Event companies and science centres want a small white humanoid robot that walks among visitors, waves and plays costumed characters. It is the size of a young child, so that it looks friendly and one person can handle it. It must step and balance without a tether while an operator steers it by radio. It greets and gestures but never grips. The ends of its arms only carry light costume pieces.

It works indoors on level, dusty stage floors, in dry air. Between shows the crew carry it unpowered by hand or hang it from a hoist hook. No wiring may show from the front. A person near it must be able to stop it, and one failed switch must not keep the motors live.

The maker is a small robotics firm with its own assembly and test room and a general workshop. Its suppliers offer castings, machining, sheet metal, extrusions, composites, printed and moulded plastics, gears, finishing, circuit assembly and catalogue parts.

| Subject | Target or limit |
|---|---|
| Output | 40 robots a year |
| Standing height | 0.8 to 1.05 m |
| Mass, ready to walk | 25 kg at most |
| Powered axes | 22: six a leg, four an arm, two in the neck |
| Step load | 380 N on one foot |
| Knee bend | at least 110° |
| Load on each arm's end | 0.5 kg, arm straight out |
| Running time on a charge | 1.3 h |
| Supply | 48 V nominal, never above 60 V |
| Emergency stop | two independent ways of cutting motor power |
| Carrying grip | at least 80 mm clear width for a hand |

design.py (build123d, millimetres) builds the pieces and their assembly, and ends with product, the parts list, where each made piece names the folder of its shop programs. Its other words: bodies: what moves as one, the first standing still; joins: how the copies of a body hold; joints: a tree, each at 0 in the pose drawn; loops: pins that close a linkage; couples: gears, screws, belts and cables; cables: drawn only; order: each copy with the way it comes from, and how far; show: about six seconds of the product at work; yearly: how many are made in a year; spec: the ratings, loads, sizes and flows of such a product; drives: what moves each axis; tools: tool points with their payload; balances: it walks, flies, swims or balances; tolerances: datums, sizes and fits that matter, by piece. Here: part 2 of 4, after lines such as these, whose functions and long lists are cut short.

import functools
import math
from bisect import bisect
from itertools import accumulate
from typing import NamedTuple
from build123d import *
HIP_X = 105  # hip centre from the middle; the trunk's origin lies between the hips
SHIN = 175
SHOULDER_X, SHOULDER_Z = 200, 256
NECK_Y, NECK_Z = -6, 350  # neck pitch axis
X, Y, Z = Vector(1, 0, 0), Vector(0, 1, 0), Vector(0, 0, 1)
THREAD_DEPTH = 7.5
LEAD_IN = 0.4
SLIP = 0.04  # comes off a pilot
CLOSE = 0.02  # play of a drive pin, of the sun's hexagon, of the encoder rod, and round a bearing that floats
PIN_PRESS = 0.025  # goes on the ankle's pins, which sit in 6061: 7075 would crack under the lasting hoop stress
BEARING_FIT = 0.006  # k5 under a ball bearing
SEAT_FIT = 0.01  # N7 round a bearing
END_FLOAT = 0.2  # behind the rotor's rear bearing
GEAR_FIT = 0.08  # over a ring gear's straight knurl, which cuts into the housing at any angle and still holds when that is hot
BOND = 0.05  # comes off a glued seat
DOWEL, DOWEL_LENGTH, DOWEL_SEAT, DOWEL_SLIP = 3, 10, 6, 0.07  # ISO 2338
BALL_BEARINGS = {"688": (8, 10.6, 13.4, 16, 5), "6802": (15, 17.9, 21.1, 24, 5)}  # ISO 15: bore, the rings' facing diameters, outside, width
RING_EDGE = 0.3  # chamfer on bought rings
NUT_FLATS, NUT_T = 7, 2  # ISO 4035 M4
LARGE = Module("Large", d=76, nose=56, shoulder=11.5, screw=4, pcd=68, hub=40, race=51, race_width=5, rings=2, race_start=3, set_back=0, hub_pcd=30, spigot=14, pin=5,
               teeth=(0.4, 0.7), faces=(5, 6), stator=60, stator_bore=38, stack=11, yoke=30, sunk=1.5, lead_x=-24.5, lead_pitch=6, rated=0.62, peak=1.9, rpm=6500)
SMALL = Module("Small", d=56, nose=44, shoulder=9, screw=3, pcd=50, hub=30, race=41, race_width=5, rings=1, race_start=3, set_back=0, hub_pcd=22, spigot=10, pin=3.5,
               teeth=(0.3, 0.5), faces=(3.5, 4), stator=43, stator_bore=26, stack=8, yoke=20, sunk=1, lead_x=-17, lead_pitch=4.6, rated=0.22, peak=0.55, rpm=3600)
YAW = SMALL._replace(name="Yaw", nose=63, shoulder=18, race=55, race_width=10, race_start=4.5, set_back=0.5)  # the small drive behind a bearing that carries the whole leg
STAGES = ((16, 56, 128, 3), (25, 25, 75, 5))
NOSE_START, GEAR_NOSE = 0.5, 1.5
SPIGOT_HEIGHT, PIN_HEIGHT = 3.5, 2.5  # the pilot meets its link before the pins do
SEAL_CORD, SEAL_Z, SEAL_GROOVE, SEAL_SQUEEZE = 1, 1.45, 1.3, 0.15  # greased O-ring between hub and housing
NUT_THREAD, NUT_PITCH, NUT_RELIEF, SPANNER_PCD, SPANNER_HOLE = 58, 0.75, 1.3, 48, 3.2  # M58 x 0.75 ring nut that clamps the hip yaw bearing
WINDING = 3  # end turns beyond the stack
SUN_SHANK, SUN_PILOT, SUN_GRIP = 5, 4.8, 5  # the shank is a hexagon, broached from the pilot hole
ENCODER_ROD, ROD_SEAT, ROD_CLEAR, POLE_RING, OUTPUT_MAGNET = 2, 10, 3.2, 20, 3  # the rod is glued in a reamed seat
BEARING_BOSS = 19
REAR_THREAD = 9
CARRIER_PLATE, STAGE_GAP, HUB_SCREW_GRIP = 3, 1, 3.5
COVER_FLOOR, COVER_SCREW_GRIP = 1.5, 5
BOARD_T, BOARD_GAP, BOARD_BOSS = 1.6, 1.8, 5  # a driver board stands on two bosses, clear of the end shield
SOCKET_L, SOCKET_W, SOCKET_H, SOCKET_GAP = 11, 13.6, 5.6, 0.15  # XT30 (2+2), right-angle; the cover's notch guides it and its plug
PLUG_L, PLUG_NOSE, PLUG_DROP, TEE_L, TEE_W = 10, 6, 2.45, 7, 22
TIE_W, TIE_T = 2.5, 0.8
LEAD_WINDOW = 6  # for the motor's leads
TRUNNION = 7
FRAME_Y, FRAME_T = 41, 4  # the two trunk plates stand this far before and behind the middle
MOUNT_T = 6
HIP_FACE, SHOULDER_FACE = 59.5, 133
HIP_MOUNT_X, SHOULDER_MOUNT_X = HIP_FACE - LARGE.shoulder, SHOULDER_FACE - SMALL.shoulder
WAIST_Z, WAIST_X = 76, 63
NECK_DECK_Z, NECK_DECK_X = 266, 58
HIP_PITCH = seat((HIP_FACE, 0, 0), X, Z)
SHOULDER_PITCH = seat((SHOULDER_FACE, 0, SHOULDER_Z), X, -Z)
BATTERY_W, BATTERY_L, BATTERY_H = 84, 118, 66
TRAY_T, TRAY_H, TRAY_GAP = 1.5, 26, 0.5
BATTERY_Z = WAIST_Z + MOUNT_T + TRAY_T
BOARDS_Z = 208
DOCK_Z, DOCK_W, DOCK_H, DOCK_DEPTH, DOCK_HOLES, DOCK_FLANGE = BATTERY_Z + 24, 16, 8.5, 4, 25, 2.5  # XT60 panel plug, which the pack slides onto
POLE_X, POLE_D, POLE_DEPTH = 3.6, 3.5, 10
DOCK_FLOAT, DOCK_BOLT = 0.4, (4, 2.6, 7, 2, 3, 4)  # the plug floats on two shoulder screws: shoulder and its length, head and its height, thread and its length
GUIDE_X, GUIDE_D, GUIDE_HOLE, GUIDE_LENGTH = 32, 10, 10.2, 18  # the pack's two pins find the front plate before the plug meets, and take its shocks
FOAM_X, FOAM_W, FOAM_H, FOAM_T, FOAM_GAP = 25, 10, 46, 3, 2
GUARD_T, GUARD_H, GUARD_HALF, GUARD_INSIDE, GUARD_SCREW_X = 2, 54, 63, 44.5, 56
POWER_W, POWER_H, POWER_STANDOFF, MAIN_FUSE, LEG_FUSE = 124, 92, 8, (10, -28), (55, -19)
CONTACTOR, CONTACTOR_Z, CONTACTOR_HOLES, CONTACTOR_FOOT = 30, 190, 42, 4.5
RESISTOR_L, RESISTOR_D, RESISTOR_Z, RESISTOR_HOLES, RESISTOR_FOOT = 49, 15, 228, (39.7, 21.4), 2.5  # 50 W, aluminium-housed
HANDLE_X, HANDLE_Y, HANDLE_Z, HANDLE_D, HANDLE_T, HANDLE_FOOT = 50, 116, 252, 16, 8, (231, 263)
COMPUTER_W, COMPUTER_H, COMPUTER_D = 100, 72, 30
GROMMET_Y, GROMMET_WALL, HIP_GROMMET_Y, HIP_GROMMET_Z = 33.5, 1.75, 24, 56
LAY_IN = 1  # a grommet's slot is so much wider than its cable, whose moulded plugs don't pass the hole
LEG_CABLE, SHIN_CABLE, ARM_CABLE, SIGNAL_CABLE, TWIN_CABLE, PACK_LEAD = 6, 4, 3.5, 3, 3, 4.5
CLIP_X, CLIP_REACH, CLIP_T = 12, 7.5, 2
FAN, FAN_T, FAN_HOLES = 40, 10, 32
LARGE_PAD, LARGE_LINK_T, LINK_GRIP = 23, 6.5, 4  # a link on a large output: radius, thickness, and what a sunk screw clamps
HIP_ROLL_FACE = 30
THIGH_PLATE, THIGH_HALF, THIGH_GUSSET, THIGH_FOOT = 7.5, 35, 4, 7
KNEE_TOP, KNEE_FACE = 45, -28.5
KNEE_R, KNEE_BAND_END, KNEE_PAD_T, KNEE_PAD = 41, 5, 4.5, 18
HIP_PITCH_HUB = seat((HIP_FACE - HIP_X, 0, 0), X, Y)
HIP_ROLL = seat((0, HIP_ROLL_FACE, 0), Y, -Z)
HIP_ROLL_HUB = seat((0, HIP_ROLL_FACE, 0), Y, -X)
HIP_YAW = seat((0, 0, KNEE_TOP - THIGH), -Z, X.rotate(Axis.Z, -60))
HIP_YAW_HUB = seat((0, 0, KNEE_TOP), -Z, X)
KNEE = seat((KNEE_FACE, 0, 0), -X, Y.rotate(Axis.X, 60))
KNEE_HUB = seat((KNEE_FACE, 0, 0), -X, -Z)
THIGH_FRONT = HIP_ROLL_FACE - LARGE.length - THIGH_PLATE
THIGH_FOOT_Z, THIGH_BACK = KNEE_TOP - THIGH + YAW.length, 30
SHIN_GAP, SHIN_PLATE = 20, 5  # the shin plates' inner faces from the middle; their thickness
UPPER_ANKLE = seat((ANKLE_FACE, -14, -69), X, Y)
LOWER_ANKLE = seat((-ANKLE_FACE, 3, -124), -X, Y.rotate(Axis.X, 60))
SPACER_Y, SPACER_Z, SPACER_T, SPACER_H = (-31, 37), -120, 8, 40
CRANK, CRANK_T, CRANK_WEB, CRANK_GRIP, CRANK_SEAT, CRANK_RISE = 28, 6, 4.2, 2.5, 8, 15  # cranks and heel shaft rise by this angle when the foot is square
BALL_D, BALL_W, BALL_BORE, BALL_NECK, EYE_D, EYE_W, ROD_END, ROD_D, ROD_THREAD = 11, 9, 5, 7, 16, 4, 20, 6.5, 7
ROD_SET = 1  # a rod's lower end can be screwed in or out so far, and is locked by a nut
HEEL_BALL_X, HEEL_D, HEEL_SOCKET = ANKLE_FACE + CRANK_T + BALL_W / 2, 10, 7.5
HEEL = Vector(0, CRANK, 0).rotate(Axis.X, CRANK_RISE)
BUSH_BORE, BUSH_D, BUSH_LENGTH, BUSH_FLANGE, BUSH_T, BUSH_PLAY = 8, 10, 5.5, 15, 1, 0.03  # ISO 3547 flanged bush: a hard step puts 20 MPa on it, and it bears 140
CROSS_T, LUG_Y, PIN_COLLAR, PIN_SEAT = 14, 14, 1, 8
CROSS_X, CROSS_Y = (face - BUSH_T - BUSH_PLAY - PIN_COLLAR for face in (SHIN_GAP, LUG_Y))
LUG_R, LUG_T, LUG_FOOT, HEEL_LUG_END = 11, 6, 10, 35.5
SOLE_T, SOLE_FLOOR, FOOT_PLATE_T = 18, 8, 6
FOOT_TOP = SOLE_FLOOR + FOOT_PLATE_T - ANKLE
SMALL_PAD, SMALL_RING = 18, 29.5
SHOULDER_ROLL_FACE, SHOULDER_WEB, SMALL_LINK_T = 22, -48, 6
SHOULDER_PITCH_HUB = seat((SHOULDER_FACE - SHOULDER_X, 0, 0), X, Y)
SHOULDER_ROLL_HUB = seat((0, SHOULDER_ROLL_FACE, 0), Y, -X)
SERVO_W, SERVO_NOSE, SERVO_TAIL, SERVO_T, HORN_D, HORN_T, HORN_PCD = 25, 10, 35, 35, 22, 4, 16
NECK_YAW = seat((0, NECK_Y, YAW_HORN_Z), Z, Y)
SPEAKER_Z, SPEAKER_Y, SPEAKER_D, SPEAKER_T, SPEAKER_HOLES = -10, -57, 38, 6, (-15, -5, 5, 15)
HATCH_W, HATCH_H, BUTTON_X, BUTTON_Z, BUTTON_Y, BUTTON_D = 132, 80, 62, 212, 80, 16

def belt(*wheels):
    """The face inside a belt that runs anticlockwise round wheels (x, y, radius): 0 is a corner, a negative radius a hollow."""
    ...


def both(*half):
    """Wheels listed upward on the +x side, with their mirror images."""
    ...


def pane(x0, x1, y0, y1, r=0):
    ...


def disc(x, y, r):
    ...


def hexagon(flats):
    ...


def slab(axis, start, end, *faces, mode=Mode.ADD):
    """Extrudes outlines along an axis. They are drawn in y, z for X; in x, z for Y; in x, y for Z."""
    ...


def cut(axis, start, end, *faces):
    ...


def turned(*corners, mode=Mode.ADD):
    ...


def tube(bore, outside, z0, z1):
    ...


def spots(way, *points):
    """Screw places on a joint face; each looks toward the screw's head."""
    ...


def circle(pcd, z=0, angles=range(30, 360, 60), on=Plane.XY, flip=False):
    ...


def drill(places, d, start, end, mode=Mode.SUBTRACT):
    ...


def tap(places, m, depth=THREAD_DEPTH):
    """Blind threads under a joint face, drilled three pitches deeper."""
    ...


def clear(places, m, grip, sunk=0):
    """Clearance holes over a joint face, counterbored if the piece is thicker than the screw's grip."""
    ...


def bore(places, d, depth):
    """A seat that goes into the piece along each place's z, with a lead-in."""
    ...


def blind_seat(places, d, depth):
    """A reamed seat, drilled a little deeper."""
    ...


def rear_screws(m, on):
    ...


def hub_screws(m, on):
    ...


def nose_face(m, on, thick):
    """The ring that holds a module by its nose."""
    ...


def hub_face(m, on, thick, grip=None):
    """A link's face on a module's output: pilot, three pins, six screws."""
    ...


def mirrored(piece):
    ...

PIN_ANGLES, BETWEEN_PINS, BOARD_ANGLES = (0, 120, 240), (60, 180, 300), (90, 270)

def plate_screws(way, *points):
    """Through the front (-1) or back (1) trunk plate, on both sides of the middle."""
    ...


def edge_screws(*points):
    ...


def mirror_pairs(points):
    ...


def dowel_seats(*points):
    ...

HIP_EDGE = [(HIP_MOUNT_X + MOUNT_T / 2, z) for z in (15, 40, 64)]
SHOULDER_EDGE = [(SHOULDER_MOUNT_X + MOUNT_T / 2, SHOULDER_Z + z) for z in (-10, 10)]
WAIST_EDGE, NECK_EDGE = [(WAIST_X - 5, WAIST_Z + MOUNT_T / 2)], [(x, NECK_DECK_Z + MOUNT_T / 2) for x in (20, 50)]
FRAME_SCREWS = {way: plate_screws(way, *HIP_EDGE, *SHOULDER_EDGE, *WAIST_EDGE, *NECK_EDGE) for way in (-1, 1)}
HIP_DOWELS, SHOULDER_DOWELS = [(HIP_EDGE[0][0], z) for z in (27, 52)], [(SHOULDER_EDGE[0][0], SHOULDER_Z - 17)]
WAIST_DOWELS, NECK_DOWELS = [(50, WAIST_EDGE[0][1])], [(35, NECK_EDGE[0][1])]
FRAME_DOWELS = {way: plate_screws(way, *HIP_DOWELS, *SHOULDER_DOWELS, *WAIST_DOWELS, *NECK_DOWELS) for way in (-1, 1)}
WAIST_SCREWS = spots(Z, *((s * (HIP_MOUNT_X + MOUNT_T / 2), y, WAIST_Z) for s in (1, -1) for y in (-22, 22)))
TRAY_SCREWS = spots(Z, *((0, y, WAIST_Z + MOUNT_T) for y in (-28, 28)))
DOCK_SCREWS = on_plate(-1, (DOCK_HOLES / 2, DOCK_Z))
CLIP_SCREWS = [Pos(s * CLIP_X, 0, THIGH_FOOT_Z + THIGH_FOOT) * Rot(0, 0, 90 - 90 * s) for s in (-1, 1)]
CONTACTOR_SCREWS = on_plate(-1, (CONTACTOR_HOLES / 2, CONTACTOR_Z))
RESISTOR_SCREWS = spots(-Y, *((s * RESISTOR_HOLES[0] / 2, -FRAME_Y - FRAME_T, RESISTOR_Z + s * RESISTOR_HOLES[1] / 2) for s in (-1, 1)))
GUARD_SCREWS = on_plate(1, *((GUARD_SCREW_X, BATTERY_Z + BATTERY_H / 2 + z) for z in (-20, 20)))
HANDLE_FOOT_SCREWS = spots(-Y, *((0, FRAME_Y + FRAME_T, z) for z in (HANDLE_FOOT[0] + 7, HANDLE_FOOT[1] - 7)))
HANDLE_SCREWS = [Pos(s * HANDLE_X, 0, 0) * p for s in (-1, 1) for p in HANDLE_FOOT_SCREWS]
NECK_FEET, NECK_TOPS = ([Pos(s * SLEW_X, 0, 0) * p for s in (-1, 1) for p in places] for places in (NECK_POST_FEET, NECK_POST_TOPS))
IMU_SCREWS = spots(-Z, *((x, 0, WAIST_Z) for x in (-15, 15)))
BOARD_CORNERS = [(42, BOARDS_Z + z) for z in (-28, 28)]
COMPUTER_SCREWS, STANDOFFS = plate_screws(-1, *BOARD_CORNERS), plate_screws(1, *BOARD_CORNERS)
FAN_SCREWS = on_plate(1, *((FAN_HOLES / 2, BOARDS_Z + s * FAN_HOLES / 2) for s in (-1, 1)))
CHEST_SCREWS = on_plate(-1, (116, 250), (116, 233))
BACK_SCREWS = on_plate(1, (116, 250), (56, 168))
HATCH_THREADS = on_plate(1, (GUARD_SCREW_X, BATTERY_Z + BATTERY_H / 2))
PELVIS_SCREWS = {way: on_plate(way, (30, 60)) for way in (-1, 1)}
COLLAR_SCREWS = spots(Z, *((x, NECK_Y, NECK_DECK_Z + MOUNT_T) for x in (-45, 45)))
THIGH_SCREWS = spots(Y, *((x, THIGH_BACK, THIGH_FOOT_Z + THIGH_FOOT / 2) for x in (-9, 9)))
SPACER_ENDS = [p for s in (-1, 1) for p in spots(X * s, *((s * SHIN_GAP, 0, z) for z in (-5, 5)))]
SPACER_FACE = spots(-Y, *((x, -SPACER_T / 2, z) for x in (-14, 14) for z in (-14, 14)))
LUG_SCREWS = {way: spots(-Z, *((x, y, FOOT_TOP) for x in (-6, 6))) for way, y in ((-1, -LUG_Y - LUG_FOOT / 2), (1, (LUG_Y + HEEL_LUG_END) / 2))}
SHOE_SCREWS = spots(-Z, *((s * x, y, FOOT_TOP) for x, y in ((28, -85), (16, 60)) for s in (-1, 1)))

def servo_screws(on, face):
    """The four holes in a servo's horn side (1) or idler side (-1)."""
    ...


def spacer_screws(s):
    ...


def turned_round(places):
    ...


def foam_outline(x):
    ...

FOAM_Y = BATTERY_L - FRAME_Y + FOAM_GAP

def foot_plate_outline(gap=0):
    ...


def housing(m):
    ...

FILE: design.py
YAW_NUT_SECTION = [(YAW.lip, -NOSE_START, 0.3), (NUT_THREAD, -NOSE_START, 0.5), (NUT_THREAD, -YAW.race_start, 0.5), (YAW.race - 10, -YAW.race_start), (YAW.race - 10, 0.5 - YAW.race_start), (YAW.lip, 0.5 - YAW.race_start)]


def make_yaw_bearing_nut():
    with BuildPart() as nut:
        turned(*YAW_NUT_SECTION)
        drill(circle(SPANNER_PCD, -NOSE_START, (0, 90, 180, 270)), SPANNER_HOLE, 0, -2.5)
    return nut.part


def seal_root(m):
    return m.lip - 2 * (SEAL_CORD - SEAL_SQUEEZE)


def hub_section(m):
    rod, seat_d, rim, back, front = ENCODER_ROD + CLOSE, m.hub + SEAT_FIT, m.lip - 0.3, -SEAL_Z - SEAL_GROOVE / 2, SEAL_GROOVE / 2 - SEAL_Z
    return [(rod, -m.hub_end), (seat_d, -m.hub_end, LEAD_IN), (seat_d, -m.race_start), (m.hub + 4, -m.race_start), (m.hub + 4.6, 0.3 - m.race_start), (rim, 0.3 - m.race_start),
            (rim, back), (seal_root(m), back), (seal_root(m), front), (rim, front), (rim, 0, 0.2), (m.spigot - SLIP, 0), (m.spigot - SLIP, SPIGOT_HEIGHT, LEAD_IN),
            (ROD_CLEAR, SPIGOT_HEIGHT), (ROD_CLEAR, ROD_SEAT - m.race_end), (rod, ROD_SEAT - m.race_end)]


def output_hub(m):
    with BuildPart() as part:
        turned(*hub_section(m))
        if m is YAW:
            tap(hub_screws(m, Plane.XY), m.screw, REAR_THREAD)
        else:
            drill(hub_screws(m, Plane.XY), m.screw, 0, -m.race_end)
        drill(circle(m.hub_pcd, angles=PIN_ANGLES), m.pin, 0, -m.race_end)
        clear(circle(m.hub_pcd, -m.race_end, BETWEEN_PINS), 2.5, HUB_SCREW_GRIP, m.race_end - HUB_SCREW_GRIP)
    return part.part


def rotor_shaft_section(m):
    journal, collar = BALL_BEARINGS["688"][0] + BEARING_FIT, 10.4
    front = m.gear_end + 1
    return [(SUN_PILOT, -m.shaft_end), (journal, -m.shaft_end, LEAD_IN), (journal, -m.rear_bearing), (collar, -m.rear_bearing), (collar, 0.5 - m.rear_bearing),
            (m.yoke - BOND, 0.5 - m.rear_bearing, 0.3), (m.yoke - BOND, -front - 5.5, 0.3), (collar, -front - 5.5), (collar, -front - 5), (journal, -front - 5), (journal, 0.5 - front, LEAD_IN), (SUN_PILOT, 0.5 - front)]


def rotor_shaft(m):
    with BuildPart() as part:
        turned(*rotor_shaft_section(m))
        cut("Z", 0, -m.length, hexagon(SUN_SHANK))
    return part.part


def shield_section(m):
    """The rear bearing floats in its seat."""
    _, _, lip, outside, width = BALL_BEARINGS["688"]
    floor, recess = m.rear_bearing + width + 1, POLE_RING + 4
    return [(recess, -m.board), (m.shield - BOND, -m.board, LEAD_IN), (m.shield - BOND, -m.shield_start, 0.3), (BEARING_BOSS, -m.shield_start), (BEARING_BOSS, -m.rear_bearing, 0.3),
            (outside + CLOSE / 2, -m.rear_bearing, LEAD_IN), (outside + CLOSE / 2, 1 - END_FLOAT - floor), (lip + 0.6, 1 - END_FLOAT - floor), (lip + 0.6, -floor), (recess, -floor)]


def board_pocket(m):
    """All under the driver board but its two bosses."""
    with BuildSketch() as pocket:
        Circle(m.driver / 2 + 0.5)
        for s in (-1, 1):
            add(belt((0, s * m.driver_pcd / 2, BOARD_BOSS / 2), (0, s * m.d, BOARD_BOSS / 2)), mode=Mode.SUBTRACT)
        for amount in (-2.6, 2.6):  # corners that a cutter leaves
            offset(amount=amount)
    return pocket.face()


def lead_slot(m):
    x = m.lead_x + 1
    return belt((x, m.lead_pitch, LEAD_WINDOW / 2), (x, -m.lead_pitch, LEAD_WINDOW / 2))


def end_shield(m):
    """Carries the rotor's rear bearing on one side and the driver board on the other. A weak retaining compound keeps it from turning."""
    pocket = board_pocket(m)
    with BuildPart() as part:
        turned(*shield_section(m))
        cut("Z", BOARD_GAP - m.board, -m.board, pocket)
        drill(circle(m.driver_pcd, angles=BOARD_ANGLES), 2, -m.shield_start, -m.board)
        cut("Z", -m.shield_start, -m.board, lead_slot(m))
    return part.part


def cover_section(m, trunnion=False):
    bore_d, collar, _, _, width = BALL_BEARINGS["6802"]
    middle = [(0, -m.length - TRUNNION + 1), (bore_d + BEARING_FIT, -m.length - TRUNNION + 1, LEAD_IN), (bore_d + BEARING_FIT, -m.length - 1), (collar, -m.length - 1), (collar, -m.length)] if trunnion else [(0, -m.length)]
    return [*middle, (m.d, -m.length, 0.8), (m.d, -m.housing_end, LEAD_IN), (m.shield, -m.housing_end, 0.3), (m.shield, -m.board - 0.1), (m.stator - 1, -m.board - 0.1), (m.stator - 1, COVER_FLOOR - m.length), (0, COVER_FLOOR - m.length)]


def rear_cover(m, trunnion=False):
    height = m.length - m.housing_end
    with BuildPart() as part:
        turned(*cover_section(m, trunnion))
        clear(circle(m.pcd, -m.housing_end, flip=True), m.screw, height)
        clear(circle(m.pcd, -m.housing_end, BETWEEN_PINS, flip=True), 2, COVER_SCREW_GRIP, height - COVER_SCREW_GRIP)
        cut("Z", -m.housing_end, -m.length, pane(m.socket_end - SOCKET_L - SOCKET_GAP, m.d, -SOCKET_W / 2 - SOCKET_GAP, SOCKET_W / 2 + SOCKET_GAP, 1.7))
    return part.part


def rod_length(m):
    return m.shaft_end - m.race_end + ROD_SEAT


def encoder_rod(m):
    """Brings the output's angle through the hollow sun to the driver board."""
    with BuildPart() as part:
        tube(0, ENCODER_ROD, -m.shaft_end, rod_length(m) - m.shaft_end)
    return part.part


def make_large_housing():
    return housing(LARGE)


def make_small_housing():
    return housing(SMALL)


def make_yaw_housing():
    return housing(YAW)


def make_yaw_hub():
    return output_hub(YAW)


def make_large_hub():
    return output_hub(LARGE)


def make_small_hub():
    return output_hub(SMALL)


def make_large_rotor_shaft():
    return rotor_shaft(LARGE)


def make_small_rotor_shaft():
    return rotor_shaft(SMALL)


def make_large_end_shield():
    return end_shield(LARGE)


def make_small_end_shield():
    return end_shield(SMALL)


def make_large_cover():
    return rear_cover(LARGE)


def make_small_cover():
    return rear_cover(SMALL)


def make_knee_cover():
    return rear_cover(LARGE, trunnion=True)


def make_large_encoder_rod():
    return encoder_rod(LARGE)


def make_small_encoder_rod():
    return encoder_rod(SMALL)


# Holes for the socket's legs, from its mouth: x, y and diameter. Plus, minus, two for CAN, two anchors
SOCKET_LEGS = [(-8.5, 4.4, 1.9), (-8.5, -0.6, 1.9), (-9.5, -4.6, 0.8), (-7.5, -4.6, 0.8), (-4.5, 5.5, 1), (-4.5, -5.5, 1)]


def driver_board(m):
    with BuildPart() as board:
        tube(0, m.driver, 0, BOARD_T)
        drill(circle(m.driver_pcd, angles=BOARD_ANGLES), 2.2, 0, BOARD_T)
        for x, y, hole in SOCKET_LEGS[:2]:
            drill([Pos(m.socket_end + x, y)], hole, 0, BOARD_T)
    return board.part


def make_large_driver_board():
    return driver_board(LARGE)


def make_small_driver_board():
    return driver_board(SMALL)


def ring(bore_d, outside, z0, z1, edge=0):
    with BuildPart() as part:
        turned(*((d, z, edge) if edge else (d, z) for d, z in ((bore_d, z0), (outside, z0), (outside, z1), (bore_d, z1))))
    return part.part


def ring_gear(m):
    """The reducer's knurled case, whose back wall seats the rotor's front bearing. Teeth are drawn as their pitch circles."""
    _, _, lip, outside, width = BALL_BEARINGS["688"]
    first, last = (tooth * stage[2] for tooth, stage in zip(m.teeth, STAGES))
    start, teeth, between, end = m.gear_start, m.gear_start + CARRIER_PLATE, m.gear_end - m.faces[0] - STAGE_GAP / 2, m.gear_end
    with BuildPart() as part:
        turned((m.lip, -start), (m.race - SLIP, -start, 0.3), (m.race - SLIP, -start - GEAR_NOSE), (m.gear_d + GEAR_FIT, -start - GEAR_NOSE, 0.2), (m.gear_d + GEAR_FIT, -end - 1.5),
               (BEARING_BOSS, -end - 1.5), (BEARING_BOSS, -end - 1 - width), (outside + CLOSE, -end - 1 - width, 0.3), (outside + CLOSE, -end - 1), (lip + 0.6, -end - 1), (lip + 0.6, -end),
               (first, -end), (first, -between), (last, -between), (last, 0.2 - teeth), (m.lip, 0.2 - teeth))
    return part.part


def carrier(m):
    """Both stages' planets and carriers, drawn as one, with the three drive pins."""
    top, pins = m.gear_start + CARRIER_PLATE, circle(m.hub_pcd, angles=PIN_ANGLES)
    between = top + m.faces[1]
    with BuildPart() as part:
        tube(ENCODER_ROD + 0.6, m.hub + 4, -m.race_end, -top)
        for tooth, (sun_teeth, planet_teeth, _, count), start, end in zip(m.teeth, STAGES, (between + STAGE_GAP, top), (m.gear_end - 0.1, between)):
            drill(circle(tooth * (sun_teeth + planet_teeth), angles=range(0, 360, 360 // count)), tooth * (planet_teeth - 1), -start, -end, Mode.ADD)
        tube(ENCODER_ROD + 0.6, m.teeth[1] * (STAGES[1][0] - 1), -top, -between)
        tube(ENCODER_ROD + 0.6, m.hub + 2, -between, -between - STAGE_GAP)
        drill(pins, m.pin - CLOSE, -m.race_end, PIN_HEIGHT - LEAD_IN, Mode.ADD)
        with Locations(*[p * Pos(0, 0, PIN_HEIGHT - LEAD_IN / 2) for p in pins]):
            Cone((m.pin - CLOSE) / 2, m.pin / 2 - LEAD_IN, LEAD_IN)
        drill(circle(m.hub_pcd, angles=BETWEEN_PINS), 2.5, -m.race_end, -top)
    return part.part


def sun(m):
    """Its shank slides into the rotor shaft as the front bearing slides into its seat, and is bonded there: a press would swell the journal."""
    hole, root, tip = ENCODER_ROD + 0.6, m.gear_end + 0.5, m.gear_end + 0.5 + SUN_GRIP
    with BuildPart() as part:
        slab("Z", -root, -tip, hexagon(SUN_SHANK - CLOSE))
        turned((hole, -root), (6, -root), (6, -tip, 0.9), (hole, -tip), mode=Mode.INTERSECT)
        tube(hole, m.teeth[0] * (STAGES[0][0] - 1), m.faces[0] - m.gear_end - 0.1, -root)
    return part.part


def stator(m):
    with BuildPart() as part:
        add(ring(m.stator_bore, m.stator - BOND, -m.stack_start, -m.stack_end, RING_EDGE))
        tube(m.stator_bore + 1.5, m.stator - 2.5, WINDING - m.stack_start, -m.stack_end - WINDING)
    return part.part


def socket_mouth():
    return pane(-SOCKET_W / 2 + 1, SOCKET_W / 2 - 1, 0.8, SOCKET_H - 0.8, 1)


def bus_socket():
    """Its mouth is at x = 0. It carries only its own drive's current; its six legs go through the board and aren't drawn"""
    with BuildPart() as part:
        slab("Z", 0, SOCKET_H, pane(-SOCKET_L, 0, -SOCKET_W / 2, SOCKET_W / 2, 1.6))
        cut("X", -PLUG_NOSE - 0.5, 0, socket_mouth())
    return part.part


def bus_plug(tee=False):
    """The limb's cable runs on through its moulded head, which fills the cover's notch. The hips' stands out as a tee for the fingers."""
    with BuildPart() as part:
        slab("X", -PLUG_NOSE, 0, socket_mouth())
        slab("Z", -PLUG_DROP, SOCKET_H, pane(0, PLUG_L, -SOCKET_W / 2, SOCKET_W / 2, 1.6))
        if tee:
            slab("Z", -PLUG_DROP, SOCKET_H, pane(PLUG_L - 2, PLUG_L + TEE_L, -TEE_W / 2, TEE_W / 2, 2))
    return part.part


def plug_tie(m):
    """Round a module's cover and its plug: it keeps the plug in, and takes the cable's pull."""
    with BuildPart() as tie:
        for band, mode in ((TIE_T, Mode.ADD), (0, Mode.SUBTRACT)):
            corners = [(m.socket_end + PLUG_L - 1.6, s * (SOCKET_W / 2 - 1.6), 1.6 + band) for s in (-1, 1)]
            slab("Z", -m.housing_end - LEAD_IN, -m.housing_end - LEAD_IN - TIE_W, belt((0, 0, m.d / 2 + band), *corners), mode=mode)
    return tie.part


def output_seal(m):
    with BuildPart() as seal:
        Torus((m.lip - SEAL_CORD) / 2, SEAL_CORD / 2)
    return seal.part


def pole_ring():
    """Its track lies far enough out that the output's magnet doesn't disturb the rotor's sensor."""
    with BuildPart() as part:
        turned((8.06, 0), (POLE_RING, 0), (POLE_RING, 0.9), (12, 0.9), (12, 2), (8.06, 2))
    return part.part


# ================================================================ trunk frame
def dock_outline(gap=0):
    return pane(-DOCK_W / 2 - gap, DOCK_W / 2 + gap, DOCK_Z - DOCK_H / 2 - gap, DOCK_Z + DOCK_H / 2 + gap, 1.5)


def trunk_plate(way):
    """The front (-1) or back (1) plate, drawn where it stands."""
    edge, top = HIP_MOUNT_X + MOUNT_T, NECK_DECK_Z + MOUNT_T
    near, far = way * FRAME_Y, way * (FRAME_Y + FRAME_T)
    with BuildPart() as plate:
        slab("Y", near, far, belt(*both((edge - 3, 9, 4.5), (edge + 11.5, 62, -10), (WAIST_X - 3, 79, 5), (WAIST_X + 42, 178, -40), (SHOULDER_MOUNT_X - 2, 234, 9), (SHOULDER_MOUNT_X + 2, top - 3, 5))))
        cut("Y", near, far, pane(-28, 28, 16, 50, 6), *(belt(*[(s * x, z, 5) for x, z in ((66, 222), (100, 244), (100, 256), (66, 256))][::s]) for s in (-1, 1)))
        clear(FRAME_SCREWS[way], 3, FRAME_T)
        drill(PELVIS_SCREWS[way] + (CHEST_SCREWS + DOCK_SCREWS + CONTACTOR_SCREWS + RESISTOR_SCREWS if way < 0 else BACK_SCREWS + HATCH_THREADS + GUARD_SCREWS + FAN_SCREWS), 3, 0, -FRAME_T)
        bore(FRAME_DOWELS[way], DOWEL + DOWEL_SLIP, FRAME_T)
        if way < 0:
            cut("Y", near, far, pane(-46, 46, 126, 164, 6), dock_outline(DOCK_FLOAT + 0.2))
            bore(plate_screws(way, (GUIDE_X, DOCK_Z)), GUIDE_HOLE, FRAME_T)
            clear(COMPUTER_SCREWS, 3, FRAME_T)
        else:
            cut("Y", near, far, pane(-46, 46, WAIST_Z + MOUNT_T - 0.5, BATTERY_Z + BATTERY_H + 0.8, 2), disc(0, BOARDS_Z, FAN / 2 - 3))
            drill(STANDOFFS, 4.2, 0, FRAME_T)
            clear(HANDLE_SCREWS, 4, FRAME_T)
    return plate.part


def make_front_plate():
    return trunk_plate(-1)


def make_back_plate():
    return trunk_plate(1)


def grommet_seats(y, z, cable_d, open_y):
    """A hole on each side, with the slot by which its cable is laid in."""
    half = (cable_d + LAY_IN) / 2
    return [face for s in (-1, 1) for face in (disc(s * y, z, cable_d / 2 + GROMMET_WALL), pane(*sorted((s * y, s * open_y)), z - half, z + half))]


def make_hip_mount():
    with BuildPart() as mount:
        slab("X", HIP_MOUNT_X, HIP_MOUNT_X + MOUNT_T, belt(*both((0, 0, LARGE.d / 2 + 0.5), (FRAME_Y, 4, 0), (FRAME_Y, WAIST_Z, 0))))
        nose_face(LARGE, HIP_PITCH, MOUNT_T)
        cut("X", 0, HIP_FACE, pane(-15, 15, 44, 64, 6), *grommet_seats(HIP_GROMMET_Y, HIP_GROMMET_Z, LEG_CABLE, 0))  # the plugs go through the window
        tap(edge_screws(*HIP_EDGE) + WAIST_SCREWS[:2], 3)
        dowel_seats(*HIP_DOWELS)
    return mount.part


def make_shoulder_mount():
    with BuildPart() as mount:
        slab("X", SHOULDER_MOUNT_X, SHOULDER_MOUNT_X + MOUNT_T, belt((0, SHOULDER_Z, 30), (FRAME_Y, SHOULDER_Z - 21, 0), (FRAME_Y, SHOULDER_Z + 15, 0), (0, SHOULDER_Z, 30), (-FRAME_Y, SHOULDER_Z + 15, 0), (-FRAME_Y, SHOULDER_Z - 21, 0)))
        nose_face(SMALL, SHOULDER_PITCH, MOUNT_T)
        cut("X", 0, SHOULDER_FACE, *grommet_seats(GROMMET_Y, SHOULDER_Z, ARM_CABLE, FRAME_Y))  # the trunk plates close the slots
        tap(edge_screws(*SHOULDER_EDGE), 3)
        dowel_seats(*SHOULDER_DOWELS)
    return mount.part


def make_waist_deck():
    with BuildPart() as deck:
        slab("Z", WAIST_Z, WAIST_Z + MOUNT_T, pane(-WAIST_X, WAIST_X, -FRAME_Y, FRAME_Y))
        cut("Z", WAIST_Z, WAIST_Z + MOUNT_T, *(pane(*sorted((s * 24, s * 59)), -13, 13, 4) for s in (-1, 1)))
        clear(WAIST_SCREWS, 3, MOUNT_T)
        drill(TRAY_SCREWS + IMU_SCREWS, 3, 0, -MOUNT_T)
        tap(edge_screws(*mirror_pairs(WAIST_EDGE)), 3)
        dowel_seats(*mirror_pairs(WAIST_DOWELS))
    return deck.part


def make_neck_deck():
    with BuildPart() as deck:
        slab("Z", NECK_DECK_Z, NECK_DECK_Z + MOUNT_T, pane(-NECK_DECK_X, NECK_DECK_X, -FRAME_Y, FRAME_Y))
        cut("Z", NECK_DECK_Z, NECK_DECK_Z + MOUNT_T, disc(0, NECK_Y, HORN_D / 2 + 1), *(pane(*sorted((s * 24, s * 39)), -27, 27, 4) for s in (-1, 1)))
        clear(servo_screws(NECK_YAW, -1), 2, MOUNT_T)
        drill(COLLAR_SCREWS, 3, 0, -MOUNT_T)
        clear(NECK_FEET, 3, MOUNT_T)
        tap(edge_screws(*mirror_pairs(NECK_EDGE)), 3)
        dowel_seats(*mirror_pairs(NECK_DOWELS))
    return deck.part


def channel(half, floor, top, t, r):
    """Section of a sheet bent to a U: inside half width, underside, rim, thickness, inside radius."""
    x, z = half - r, floor + t + r
    return belt((x, z, r + t), (half + t, top, 0), (half, top, 0), (x, z, -r), (-x, z, -r), (-half, top, 0), (-half - t, top, 0), (-x, z, r + t))


TRAY_FRONT, TRAY_BACK = 1 - FRAME_Y, BATTERY_L - FRAME_Y - 3


def make_battery_tray():
    with BuildPart() as tray:
        slab("Y", TRAY_FRONT, TRAY_BACK, channel(BATTERY_W / 2 + TRAY_GAP, BATTERY_Z - TRAY_T, BATTERY_Z + TRAY_H, TRAY_T, TRAY_T))
        clear(TRAY_SCREWS, 3, TRAY_T)
    return tray.part


def make_battery_guard():
    """Bridges the pack's end: it holds the pack on its plug, and leads a fall into the back plate."""
    t, foot, z = GUARD_T, FRAME_Y + FRAME_T, BATTERY_Z + BATTERY_H / 2
    root, crown = (GUARD_INSIDE + 2 * t, foot + 2 * t), (GUARD_INSIDE - t, FOAM_Y - t)
    with BuildPart() as guard:
        slab("Z", z - GUARD_H / 2, z + GUARD_H / 2, belt(*both((*crown, -t), (*root, 2 * t), (GUARD_HALF, foot, 0), (GUARD_HALF, foot + t, 0), (*root, -t), (*crown, 2 * t))))
        clear(GUARD_SCREWS + HATCH_THREADS, 3, t)
    return guard.part


def make_handle_lug():
    """Two stand on the back plate and come out through the shell; the bar between them takes a hand or a hoist's hook."""
    foot, (low, high) = FRAME_Y + FRAME_T, HANDLE_FOOT
    with BuildPart() as lug:
        slab("X", -HANDLE_T / 2, HANDLE_T / 2, belt((foot, low, 0), (HANDLE_Y, HANDLE_Z, HANDLE_D / 2 + 2), (foot, high, 0)))
        cut("X", -HANDLE_T, HANDLE_T, belt((foot + 25, HANDLE_Z - 3, 7), (HANDLE_Y - 16, HANDLE_Z - 1, 5.5)))
        clear(spots(X, (-HANDLE_T / 2, HANDLE_Y, HANDLE_Z)), 4, HANDLE_T)
        tap(HANDLE_FOOT_SCREWS, 4, HANDLE_THREAD)
    return lug.part


HANDLE_HALF, HANDLE_THREAD = HANDLE_X - HANDLE_T / 2, 9.5
HANDLE_SECTION = [(0, -HANDLE_HALF), (HANDLE_D, -HANDLE_HALF, 0.5), (HANDLE_D, HANDLE_HALF, 0.5), (0, HANDLE_HALF)]


def make_handle_bar():
    with BuildPart() as bar:
        turned(*HANDLE_SECTION)
        tap(spots(Z, (0, 0, HANDLE_HALF)) + spots(-Z, (0, 0, -HANDLE_HALF)), 4, HANDLE_THREAD)
    return bar.part


def contactor():
    face = -FRAME_Y - FRAME_T
    with BuildPart() as unit:
        slab("Y", face, face - CONTACTOR, pane(-CONTACTOR / 2, CONTACTOR / 2, CONTACTOR_Z - CONTACTOR / 2, CONTACTOR_Z + CONTACTOR / 2, 2))
        slab("Y", face, face - CONTACTOR_FOOT, belt(*((s * CONTACTOR_HOLES / 2, CONTACTOR_Z, 5) for s in (1, -1))))
        clear(CONTACTOR_SCREWS, 3, CONTACTOR_FOOT)
    return unit.part

def brake_resistor():
    face, half = -FRAME_Y - FRAME_T, RESISTOR_L / 2
    with BuildPart() as unit:
        slab("X", -half, half, pane(face - RESISTOR_D, face, RESISTOR_Z - RESISTOR_D / 2, RESISTOR_Z + RESISTOR_D / 2, 3))
        slab("Y", face, face - RESISTOR_FOOT, pane(-half, half, RESISTOR_Z - 14, RESISTOR_Z + 14))
        slab("X", -half - 10, half + 10, disc(face - RESISTOR_D / 2, RESISTOR_Z, 1.5))  # terminals
        clear(RESISTOR_SCREWS, 3, RESISTOR_FOOT)
    return unit.part


def make_power_board():
    with BuildPart() as board:
        slab("Z", 0, BOARD_T, pane(-POWER_W / 2, POWER_W / 2, -POWER_H / 2, POWER_H / 2, 3))
        cut("Z", 0, BOARD_T, *(disc(s * x, z - BOARDS_Z, 1.6) for x, z in BOARD_CORNERS for s in (-1, 1)), *(disc(x, y, 1.2) for x, y in (MAIN_FUSE, *mirror_pairs([LEG_FUSE]))))
    return board.part


def battery():
    with BuildPart() as pack:
        slab("Y", -FRAME_Y, BATTERY_L - FRAME_Y, pane(-BATTERY_W / 2, BATTERY_W / 2, BATTERY_Z, BATTERY_Z + BATTERY_H, 5))
        cut("Y", -FRAME_Y, BATTERY_L, pane(-7, 7, BATTERY_Z, BATTERY_Z + 5))  # clears the tray's screws
        cut("Y", BATTERY_L - FRAME_Y - 10, BATTERY_L, pane(-16, 16, BATTERY_Z + 30, BATTERY_Z + 50, 4))  # finger grip
        cut("Y", -FRAME_Y, DOCK_DEPTH + 0.5 - FRAME_Y, dock_outline(0.05))  # its socket
        cut("Y", -FRAME_Y, 1 - FRAME_Y, dock_outline(DOCK_FLOAT + 0.2))  # and that one's mouth
        cut("Y", -FRAME_Y, POLE_DEPTH + 1 - FRAME_Y, *(disc(s * POLE_X, DOCK_Z, POLE_D / 2) for s in (-1, 1)))
        drill(DOCK_SCREWS, 8, -FRAME_T, -FRAME_T - 3)  # keeps the case off the plug's screws
        with Locations(*spots(-Y, *((s * GUIDE_X, -FRAME_Y, DOCK_Z) for s in (-1, 1)))):
            Cylinder(GUIDE_D / 2, GUIDE_LENGTH, align=(Align.CENTER, Align.CENTER, Align.MIN))
        chamfer(pack.edges().group_by(Axis.Y)[0], 2.5)
    return pack.part


DOCK_BACK = -FRAME_Y - FRAME_T - 9


def battery_plug():
    face = -FRAME_Y - FRAME_T
    with BuildPart() as unit:
        slab("Y", DOCK_BACK, DOCK_DEPTH - FRAME_Y, dock_outline())
        chamfer(unit.edges().group_by(Axis.Y)[-1], 0.8)
        slab("Y", face, face - DOCK_FLANGE, pane(-17, 17, DOCK_Z - 8, DOCK_Z + 8, 5))
        drill(DOCK_SCREWS, DOCK_BOLT[0] + 2 * DOCK_FLOAT, 0, DOCK_FLANGE)
        cut("Y", DOCK_BACK, 0, *(disc(s * POLE_X, DOCK_Z, POLE_D / 2) for s in (-1, 1)))
    return unit.part


def plug_contact():
    with BuildPart() as pin:
        slab("Y", DOCK_BACK - 2, POLE_DEPTH - FRAME_Y, disc(0, DOCK_Z, POLE_D / 2))
    return pin.part


def foam_pad():
    with BuildPart() as pad:
        slab("Y", FOAM_Y, FOAM_Y - FOAM_T, foam_outline(0))
    return pad.part


def computer():
    with BuildPart() as unit:
        slab("Y", -FRAME_Y, 18 - FRAME_Y, pane(-COMPUTER_W / 2, COMPUTER_W / 2, BOARDS_Z - COMPUTER_H / 2, BOARDS_Z + COMPUTER_H / 2, 4))
        slab("Y", 18 - FRAME_Y, COMPUTER_D - FRAME_Y, *(pane(x - 1, x + 1, BOARDS_Z - 24, BOARDS_Z + 24) for x in range(-30, 31, 6)))  # heat sink
        drill(COMPUTER_SCREWS, 3, 0, -THREAD_DEPTH)
    return unit.part


def inertial_unit():
    with BuildPart() as unit:
        slab("Z", WAIST_Z, WAIST_Z - 3, pane(-19, 19, -12, 12, 3))
        slab("Z", WAIST_Z, WAIST_Z - 12, pane(-11, 11, -12, 12, 1))
        clear(IMU_SCREWS, 3, 3)
    return unit.part


def fan():
    y = FRAME_Y + FRAME_T
    with BuildPart() as unit:
        slab("Y", y, y + FAN_T, pane(-FAN / 2, FAN / 2, BOARDS_Z - FAN / 2, BOARDS_Z + FAN / 2, 3))
        cut("Y", y, y + FAN_T, disc(0, BOARDS_Z, FAN / 2 - 1.5))
        slab("Y", y, y + FAN_T - 1, disc(0, BOARDS_Z, 9))
        slab("Y", y, y + 2, pane(-19, 19, BOARDS_Z - 1.5, BOARDS_Z + 1.5), pane(-1.5, 1.5, BOARDS_Z - 19, BOARDS_Z + 19))
        clear(FAN_SCREWS, 3, FAN_T)
    return unit.part


def button(cap, height):
    """A 16 mm panel switch; the panel's face is z = 0."""
    with BuildPart() as unit:
        turned((0, -24), (13, -24), (13, -12), (BUTTON_D, -12), (BUTTON_D, 0), (19, 0), (19, 2), (12, 2), (12, height - 3), (cap, height - 3), (cap, height, 1), (0, height))
    return unit.part


def charge_socket():
    with BuildPart() as unit:
        turned((0, -18), (13, -18), (13, -12), (BUTTON_D, -12), (BUTTON_D, 0), (19, 0), (19, 2), (15, 2), (15, 6), (12.5, 6), (12.5, -4), (0, -4))
    return unit.part


def panel_nut():
    with BuildPart() as nut:
        with BuildSketch():
            RegularPolygon(9.5, 6, major_radius=False)
            Circle(BUTTON_D / 2, mode=Mode.SUBTRACT)
        extrude(amount=3)
    return nut.part


def grommet(cable_d):
    hole = cable_d + 2 * GROMMET_WALL
    with BuildPart() as ring:
        turned((cable_d, -1.2), (hole + 2, -1.2), (hole + 2, 0), (hole, 0), (hole, MOUNT_T), (hole + 2, MOUNT_T), (hole + 2, MOUNT_T + 1.2), (cable_d, MOUNT_T + 1.2))
    return ring.part


def cable_clip(cable_d):
    """Screwed down by its tab; the cable snaps into its ring from above."""
    z, r = CLIP_T + cable_d / 2, cable_d / 2
    with BuildPart() as clip:
        slab("Z", 0, CLIP_T, pane(-3.2, CLIP_REACH, -3.5, 3.5))
        slab("Y", -3.5, 3.5, disc(CLIP_REACH, z, r + 1.2))
        cut("Y", -3.5, 3.5, disc(CLIP_REACH, z, r), pane(CLIP_REACH - r + 0.6, CLIP_REACH + r - 0.6, z, z + cable_d))
        clear([Location()], 3, CLIP_T)
    return clip.part


def speaker():
    with BuildPart() as unit:
        turned((0, 1), (SPEAKER_D - 5, 1), (SPEAKER_D - 5, 0), (SPEAKER_D, 0), (SPEAKER_D, 3), (18, SPEAKER_T), (18, SPEAKER_T + 4), (0, SPEAKER_T + 4))
    return unit.part


# ================================================================ legs
def make_hip_bracket():
    """From the hip pitch output round to the back of the hip roll module."""
    x, back = HIP_FACE - HIP_X, HIP_ROLL_FACE + LARGE_LINK_T
    with BuildPart() as bracket:
        slab("X", x, x + LARGE_LINK_T, belt((0, 0, LARGE_PAD), (back, -LARGE_PAD, 0), (back, LARGE_PAD, 0)))
        slab("Y", HIP_ROLL_FACE, back, belt((0, 0, LARGE_PAD), (x, LARGE_PAD, 0), (x, -LARGE_PAD, 0)))
        hub_face(LARGE, HIP_PITCH_HUB, LARGE_LINK_T, LINK_GRIP)
        hub_face(LARGE, HIP_ROLL_HUB, LARGE_LINK_T, LINK_GRIP)
    return bracket.part


GUSSET_TOP, GUSSET_END, GUSSET_ROOT, GUSSET_BLEND = -38, 10, 7.5, 15


def make_thigh_frame():
    """Holds the hip roll and hip yaw modules by their rear faces."""
    inside, foot_top, plate = THIGH_HALF - THIGH_GUSSET, THIGH_FOOT_Z + THIGH_FOOT, THIGH_FRONT + THIGH_PLATE
    with BuildPart() as frame:
        slab("X", -THIGH_HALF, THIGH_HALF, pane(plate, GUSSET_END, foot_top, GUSSET_TOP))
        cut("X", -THIGH_HALF, THIGH_HALF, belt((plate + GUSSET_BLEND, GUSSET_TOP, GUSSET_BLEND), (GUSSET_END, foot_top + GUSSET_BLEND, GUSSET_BLEND), (THIGH_BACK, 0, 0)))
        cut("Y", plate, THIGH_BACK, pane(-inside, inside, foot_top, 0, GUSSET_ROOT))
        slab("Y", THIGH_FRONT, plate, belt((0, 0, LARGE.d / 2), (-THIGH_HALF, GUSSET_TOP, 0), (-THIGH_HALF, foot_top, 0), (THIGH_HALF, foot_top, 0), (THIGH_HALF, GUSSET_TOP, 0)))
        slab("Z", THIGH_FOOT_Z, foot_top, belt(*both((THIGH_HALF, THIGH_FRONT, 0), (THIGH_HALF - 20, THIGH_BACK - 20, 20))))
        cut("Y", THIGH_FRONT, plate, disc(0, 0, 27))
        clear(rear_screws(LARGE, HIP_ROLL), 4, THIGH_PLATE)
        clear(rear_screws(YAW, HIP_YAW), 3, THIGH_FOOT)
        cut("Z", THIGH_FOOT_Z, foot_top, *(belt((0, -8, 6.5), (x, y, 6.5)) for x, y in ((0, 12), (-13, -21), (13, -21))))  # the hip yaw's plug goes through the fork, and its cable lies in one arm
        tap(THIGH_SCREWS, 3)
        drill(CLIP_SCREWS, 3, 0, -THIGH_FOOT)
    return frame.part


def make_knee_bracket():
    """A ring and an open band round the knee module, under a pad on the hip yaw output."""
    shoulder, pad = KNEE_FACE + LARGE.shoulder, KNEE_TOP - KNEE_PAD_T
    with BuildPart() as bracket:
        slab("X", shoulder - MOUNT_T, KNEE_BAND_END, belt((0, 0, KNEE_R), (KNEE_PAD, KNEE_TOP, 0), (-KNEE_PAD, KNEE_TOP, 0)))
        cut("X", shoulder, KNEE_BAND_END, belt((0, 0, LARGE.d / 2 + 0.3), (13, pad - 5.5, 5.5), (-13, pad - 5.5, 5.5)), pane(-18, 18, -60, 0))
        slab("X", KNEE_BAND_END, KNEE_PAD - 2, pane(-KNEE_PAD, KNEE_PAD, pad, KNEE_TOP), mode=Mode.ADD)
        nose_face(LARGE, KNEE, MOUNT_T)
        hub_face(YAW, HIP_YAW_HUB, KNEE_PAD_T)
    return bracket.part


ANKLE_BOSS = 12
SHIN_WAIST = [(SPACER_Y[0] + 1, SPACER_Z - 17, 5), (-32, -164, -18), (0, -SHIN, ANKLE_BOSS), (24, -157.5, -9), (SPACER_Y[1] - 1, SPACER_Z - 15, 5), (SPACER_Y[1] - 3, SPACER_Z + 18, 7)]


def ankle_seat(s):
    """A bush for the ankle's pitch pin, put in from between the plates."""
    bore(spots(X * s, (s * SHIN_GAP, 0, -SHIN)), BUSH_D - SEAT_FIT, SHIN_PLATE)
    clear(spacer_screws(s), 3, SHIN_PLATE)


def ankle_bush():
    """Its flange's back is z = 0."""
    with BuildPart() as bush:
        turned((BUSH_BORE, -BUSH_T, 0.3), (BUSH_FLANGE, -BUSH_T), (BUSH_FLANGE, 0), (BUSH_D, 0), (BUSH_D, BUSH_LENGTH - BUSH_T, 0.3), (BUSH_BORE, BUSH_LENGTH - BUSH_T))
    return bush.part


@functools.cache
def inner_shin_plate():
    """Driven by the knee; carries the lower ankle module."""
    near, far = -SHIN_GAP, -SHIN_GAP - SHIN_PLATE
    leg, ear = belt(*SHIN_WAIST, (5, -49, 5), (-21, -49, 5), (SPACER_Y[0] + 1, SPACER_Z + 18, 5)), belt((0, 0, LARGE_PAD), (-21, -55, 5), (5, -55, 5))
    overlap = leg & ear
    with BuildPart() as plate:
        slab("X", near, far, leg)
        slab("X", far, KNEE_FACE, overlap)
        slab("X", KNEE_FACE, KNEE_FACE - LARGE_LINK_T, ear)
        cut("X", near, far, belt((-14, -85, 5), (10, -84, 5), (2, -71, 5), (-13, -71, 5)))
        hub_face(LARGE, KNEE_HUB, LARGE_LINK_T, LINK_GRIP)
        nose_face(SMALL, LOWER_ANKLE, SHIN_PLATE)
        ankle_seat(-1)
    return plate.part


KNEE_BEARING_X = KNEE_FACE + LARGE.length + 1
EAR_X = KNEE_BEARING_X + BALL_BEARINGS["6802"][-1] + 1.5
# The ankles' cable crosses the knee on its axis, outside the plate, and is clipped twice on its way down
SHIN_CLIPS = [Plane(origin=at, x_dir=Y.rotate(Axis.X, angle), z_dir=X).location for at, angle in (((EAR_X, -18, -28), 175), ((SHIN_GAP + SHIN_PLATE, -20, -100), 225))]


@functools.cache
def outer_shin_plate():
    """Runs on a bearing behind the knee module; carries the upper ankle module."""
    _, _, lip, outside, width = BALL_BEARINGS["6802"]
    near, far, step, ring_y, ring_z = SHIN_GAP, SHIN_GAP + SHIN_PLATE, (-31, -39, 9), UPPER_ANKLE.origin.Y, UPPER_ANKLE.origin.Z
    leg, ear = belt(*SHIN_WAIST, (ring_y, ring_z, SMALL_RING), (-17.5, -35.5, -4), step, (ring_y, ring_z, SMALL_RING)), belt((0, 0, 16), step)
    overlap = leg & ear
    with BuildPart() as plate:
        slab("X", near, far, leg)
        slab("X", far, KNEE_BEARING_X, overlap)
        slab("X", KNEE_BEARING_X, EAR_X, ear)
        cut("X", near, far, belt((LOWER_ANKLE.origin.Y, LOWER_ANKLE.origin.Z - 2, 20), (17, -101, 7.5)))
        drill(SHIN_CLIPS, 3, 0, near - far - 1.5)
        bore(spots(X, (KNEE_BEARING_X, 0, 0)), outside - SEAT_FIT, width)
        cut("X", KNEE_BEARING_X, 50, disc(0, 0, lip / 2 + 0.3))
        nose_face(SMALL, UPPER_ANKLE, SHIN_PLATE)
        ankle_seat(1)
    return plate.part


def make_left_inner_shin_plate():
    return inner_shin_plate()


def make_left_outer_shin_plate():
    return outer_shin_plate()


def make_right_inner_shin_plate():
    return mirrored(inner_shin_plate())


def make_right_outer_shin_plate():
    return mirrored(outer_shin_plate())


def make_shin_spacer():
    with BuildPart() as spacer:
        slab("Y", -SPACER_T / 2, SPACER_T / 2, pane(-SHIN_GAP, SHIN_GAP, -SPACER_H / 2, SPACER_H / 2))
        cut("Y", -SPACER_T, SPACER_T, pane(-8, 8, -14, 14, 4))
        tap(SPACER_ENDS, 3)
        drill(SPACER_FACE, 3, 0, -SPACER_T)
    return spacer.part


def make_crank():
    with BuildPart() as crank:
        slab("Z", 0, CRANK_WEB, belt((0, 0, 16.5), (CRANK, 0, 7.5)))  # the rod leans over it when the foot rolls
        slab("Z", CRANK_WEB, CRANK_T, disc(CRANK, 0, 7.5))
        hub_face(SMALL, Plane.XY, CRANK_WEB, CRANK_GRIP)
        bore([Pos(CRANK, 0, 0)], CRANK_SEAT, CRANK_T)
    return crank.part


PIN_THREAD, PIN_RELIEF = 2.8, 1.2
BALL_END = CRANK_T + BALL_W
CRANK_PIN_SECTION = [(0, -1.5), (10, -1.5, 0.3), (10, 0), (CRANK_SEAT + PIN_PRESS, 0), (CRANK_SEAT + PIN_PRESS, CRANK_T, LEAD_IN), (BALL_BORE - CLOSE, CRANK_T), (BALL_BORE - CLOSE, BALL_END - PIN_RELIEF - 0.5),
                     (4, BALL_END - PIN_RELIEF), (3, BALL_END - PIN_RELIEF), (3, BALL_END), (4, BALL_END), (4, BALL_END + PIN_THREAD, 0.5), (0, BALL_END + PIN_THREAD)]


def make_crank_pin():
    """Pressed into the crank from behind. The ball sits on its plain journal, against its shoulder; the thread only keeps it there."""
    with BuildPart() as pin:
        turned(*CRANK_PIN_SECTION)
    return pin.part


def push_rod_section(span):
    """The upper rod end is screwed home against a shoulder; the lower one sets the rod's length and the eyes' direction."""
    half, end = span / 2 - ROD_END, span / 2 - ROD_END + ROD_THREAD
    low = NUT_T + ROD_SET - half
    return [(0, -end), (4, -end, 0.5), (4, low), (3, low), (3, low + 1.5), (ROD_D, low + 1.5), (ROD_D, half), (3, half), (3, half + 1.5), (4, half + 1.5), (4, end, 0.5), (0, end)]


def rod_span(motor):
    """Between the balls' centres, with the foot square."""
    return math.hypot(motor.origin.Y, SHIN + motor.origin.Z)


def push_rod(motor):
    with BuildPart() as rod:
        turned(*push_rod_section(rod_span(motor)))
    return rod.part


def make_long_rod():
    return push_rod(UPPER_ANKLE)


def make_short_rod():
    return push_rod(LOWER_ANKLE)


def rod_end():
    """Its ball's centre is the origin; the shank points to -z, and the eye looks along x."""
    with BuildPart() as end:
        slab("X", -EYE_W / 2, EYE_W / 2, disc(0, 0, EYE_D / 2), pane(-2.5, 2.5, -11, 0))
        turned((0, -9), (4, -9), (ROD_D, -12), (ROD_D, -ROD_END), (4, -ROD_END), (4, ROD_THREAD + 1.5 - ROD_END), (0, ROD_THREAD + 1.5 - ROD_END))
        Sphere(BALL_D / 2 + 0.03, rotation=(0, 90, 0), mode=Mode.SUBTRACT)
    return end.part


def rod_end_ball():
    with BuildPart() as ball:
        Sphere(BALL_D / 2)
        Box(2 * BALL_D, 2 * BALL_D, BALL_W, mode=Mode.INTERSECT)
        tube(0, BALL_NECK, -BALL_W / 2, BALL_W / 2)
        drill([Location()], BALL_BORE, -BALL_W, BALL_W)
    return ball.part


CROSS_PINS = [p for s in (-1, 1) for p in spots(X * s, (s * CROSS_X, 0, 0)) + spots(Y * s, (0, s * CROSS_Y, 0))]


def make_ankle_cross():
    half, arm = CROSS_X, CROSS_T / 2
    with BuildPart() as cross:
        slab("Z", -arm, arm, belt(*both((arm, -CROSS_Y, 0), (arm + 3.5, -arm - 3.5, -3.5), (half, -arm, 0), (half, arm, 0), (arm + 3.5, arm + 3.5, -3.5), (arm, CROSS_Y, 0))))
        bore(turned_round(CROSS_PINS[::2]), 8, half)
        bore(turned_round(CROSS_PINS[1::2]), 8, CROSS_Y)
    return cross.part


JOURNAL, JOURNAL_END = BUSH_BORE - BUSH_PLAY, PIN_COLLAR + BUSH_LENGTH
ANKLE_PIN_SECTION = [(0, -PIN_SEAT), (8 + PIN_PRESS, -PIN_SEAT, LEAD_IN), (8 + PIN_PRESS, 0), (13, 0), (13, PIN_COLLAR), (JOURNAL, PIN_COLLAR), (JOURNAL, JOURNAL_END, LEAD_IN), (0, JOURNAL_END)]


def make_ankle_pin():
    with BuildPart() as pin:
        turned(*ANKLE_PIN_SECTION)
    return pin.part


def make_toe_lug():
    with BuildPart() as lug:
        slab("Y", -LUG_Y, -LUG_Y - LUG_T, belt((0, 0, LUG_R), (-LUG_R, FOOT_TOP, 0), (LUG_R, FOOT_TOP, 0)))
        slab("Y", -LUG_Y, -LUG_Y - LUG_FOOT, pane(-LUG_R, LUG_R, FOOT_TOP, FOOT_TOP + 12))
        bore(spots(-Y, (0, -LUG_Y, 0)), BUSH_D - SEAT_FIT, LUG_T)
        tap(LUG_SCREWS[-1], 4)
    return lug.part


def make_heel_lug():
    with BuildPart() as lug:
        slab("X", -LUG_R, LUG_R, belt((LUG_Y, FOOT_TOP, 0), (HEEL_LUG_END, FOOT_TOP, 0), (HEEL.Y, HEEL.Z, HEEL_LUG_END - HEEL.Y), (LUG_Y, LUG_R, 0)))
        blind_seat(spots(Y, (0, LUG_Y, 0)), BUSH_D - SEAT_FIT, BUSH_LENGTH - BUSH_T + 0.5)
        tap(LUG_SCREWS[1], 4)
        bore(spots(-X, (LUG_R, HEEL.Y, HEEL.Z)), HEEL_D, 2 * LUG_R)
        cut("X", -LUG_R, LUG_R, disc((LUG_Y + HEEL_LUG_END) / 2, -17, 5))
    return lug.part


HEEL_SHAFT = HEEL_BALL_X - BALL_W / 2
HEEL_SHAFT_SECTION = [(0, -HEEL_SHAFT), (8, -HEEL_SHAFT, LEAD_IN), (HEEL_D - 0.1, -LUG_R - 1), (HEEL_D + PIN_PRESS, -LUG_R), (HEEL_D + PIN_PRESS, LUG_R), (HEEL_D + 2, LUG_R), (HEEL_D + 2, LUG_R + 2),
                      (HEEL_D, LUG_R + 2), (8, HEEL_SHAFT, LEAD_IN), (0, HEEL_SHAFT)]
HEEL_THREAD = 7.5


def make_heel_shaft():
    """Each end has a reamed socket for a shoulder screw's shoulder, so that no thread is bent."""
    ends = spots(Z, (0, 0, HEEL_SHAFT)) + spots(-Z, (0, 0, -HEEL_SHAFT))
    with BuildPart() as shaft:
        turned(*HEEL_SHAFT_SECTION)
        drill(ends, BALL_BORE, 0, -HEEL_SOCKET)
        drill(ends, BALL_BORE - 0.2, -HEEL_SOCKET, -HEEL_SOCKET - 0.6)
        tap([p * Pos(0, 0, -HEEL_SOCKET) for p in ends], 4, HEEL_THREAD)
    return shaft.part


def make_foot_plate():
    with BuildPart() as plate:
        slab("Z", FOOT_TOP - FOOT_PLATE_T, FOOT_TOP, foot_plate_outline())
        cut("Z", FOOT_TOP - FOOT_PLATE_T, FOOT_TOP, pane(-18, 18, -98, -36, 8), *(pane(*sorted((s * 15, s * 28)), -24, 46, 6) for s in (-1, 1)))
        clear(LUG_SCREWS[-1] + LUG_SCREWS[1], 4, 3.5, FOOT_PLATE_T - 3.5)
        clear(SHOE_SCREWS, 3, 3.5, FOOT_PLATE_T - 3.5)
    return plate.part


# ================================================================ arms
def make_shoulder_bracket():
    """A hollow neck on the shoulder pitch output, and an arm round to the back of the roll module."""
    face, back = SHOULDER_FACE - SHOULDER_X, SHOULDER_ROLL_FACE + SMALL_LINK_T
    with BuildPart() as bracket:
        slab("X", face, SHOULDER_WEB, disc(0, 0, SMALL_PAD))
        slab("X", SHOULDER_WEB, SHOULDER_WEB + SMALL_LINK_T, belt((0, 0, SMALL_PAD), (back, -SMALL_PAD, 0), (back, SMALL_PAD, 0)))
        slab("Y", SHOULDER_ROLL_FACE, back, belt((0, 0, SMALL_PAD), (SHOULDER_WEB, SMALL_PAD, 0), (SHOULDER_WEB, -SMALL_PAD, 0)))
        cut("X", face + LINK_GRIP, SHOULDER_WEB + SMALL_LINK_T, disc(0, 0, 14.5))
        hub_face(SMALL, SHOULDER_PITCH_HUB, LINK_GRIP)
        hub_face(SMALL, SHOULDER_ROLL_HUB, SMALL_LINK_T, LINK_GRIP)
    return bracket.part
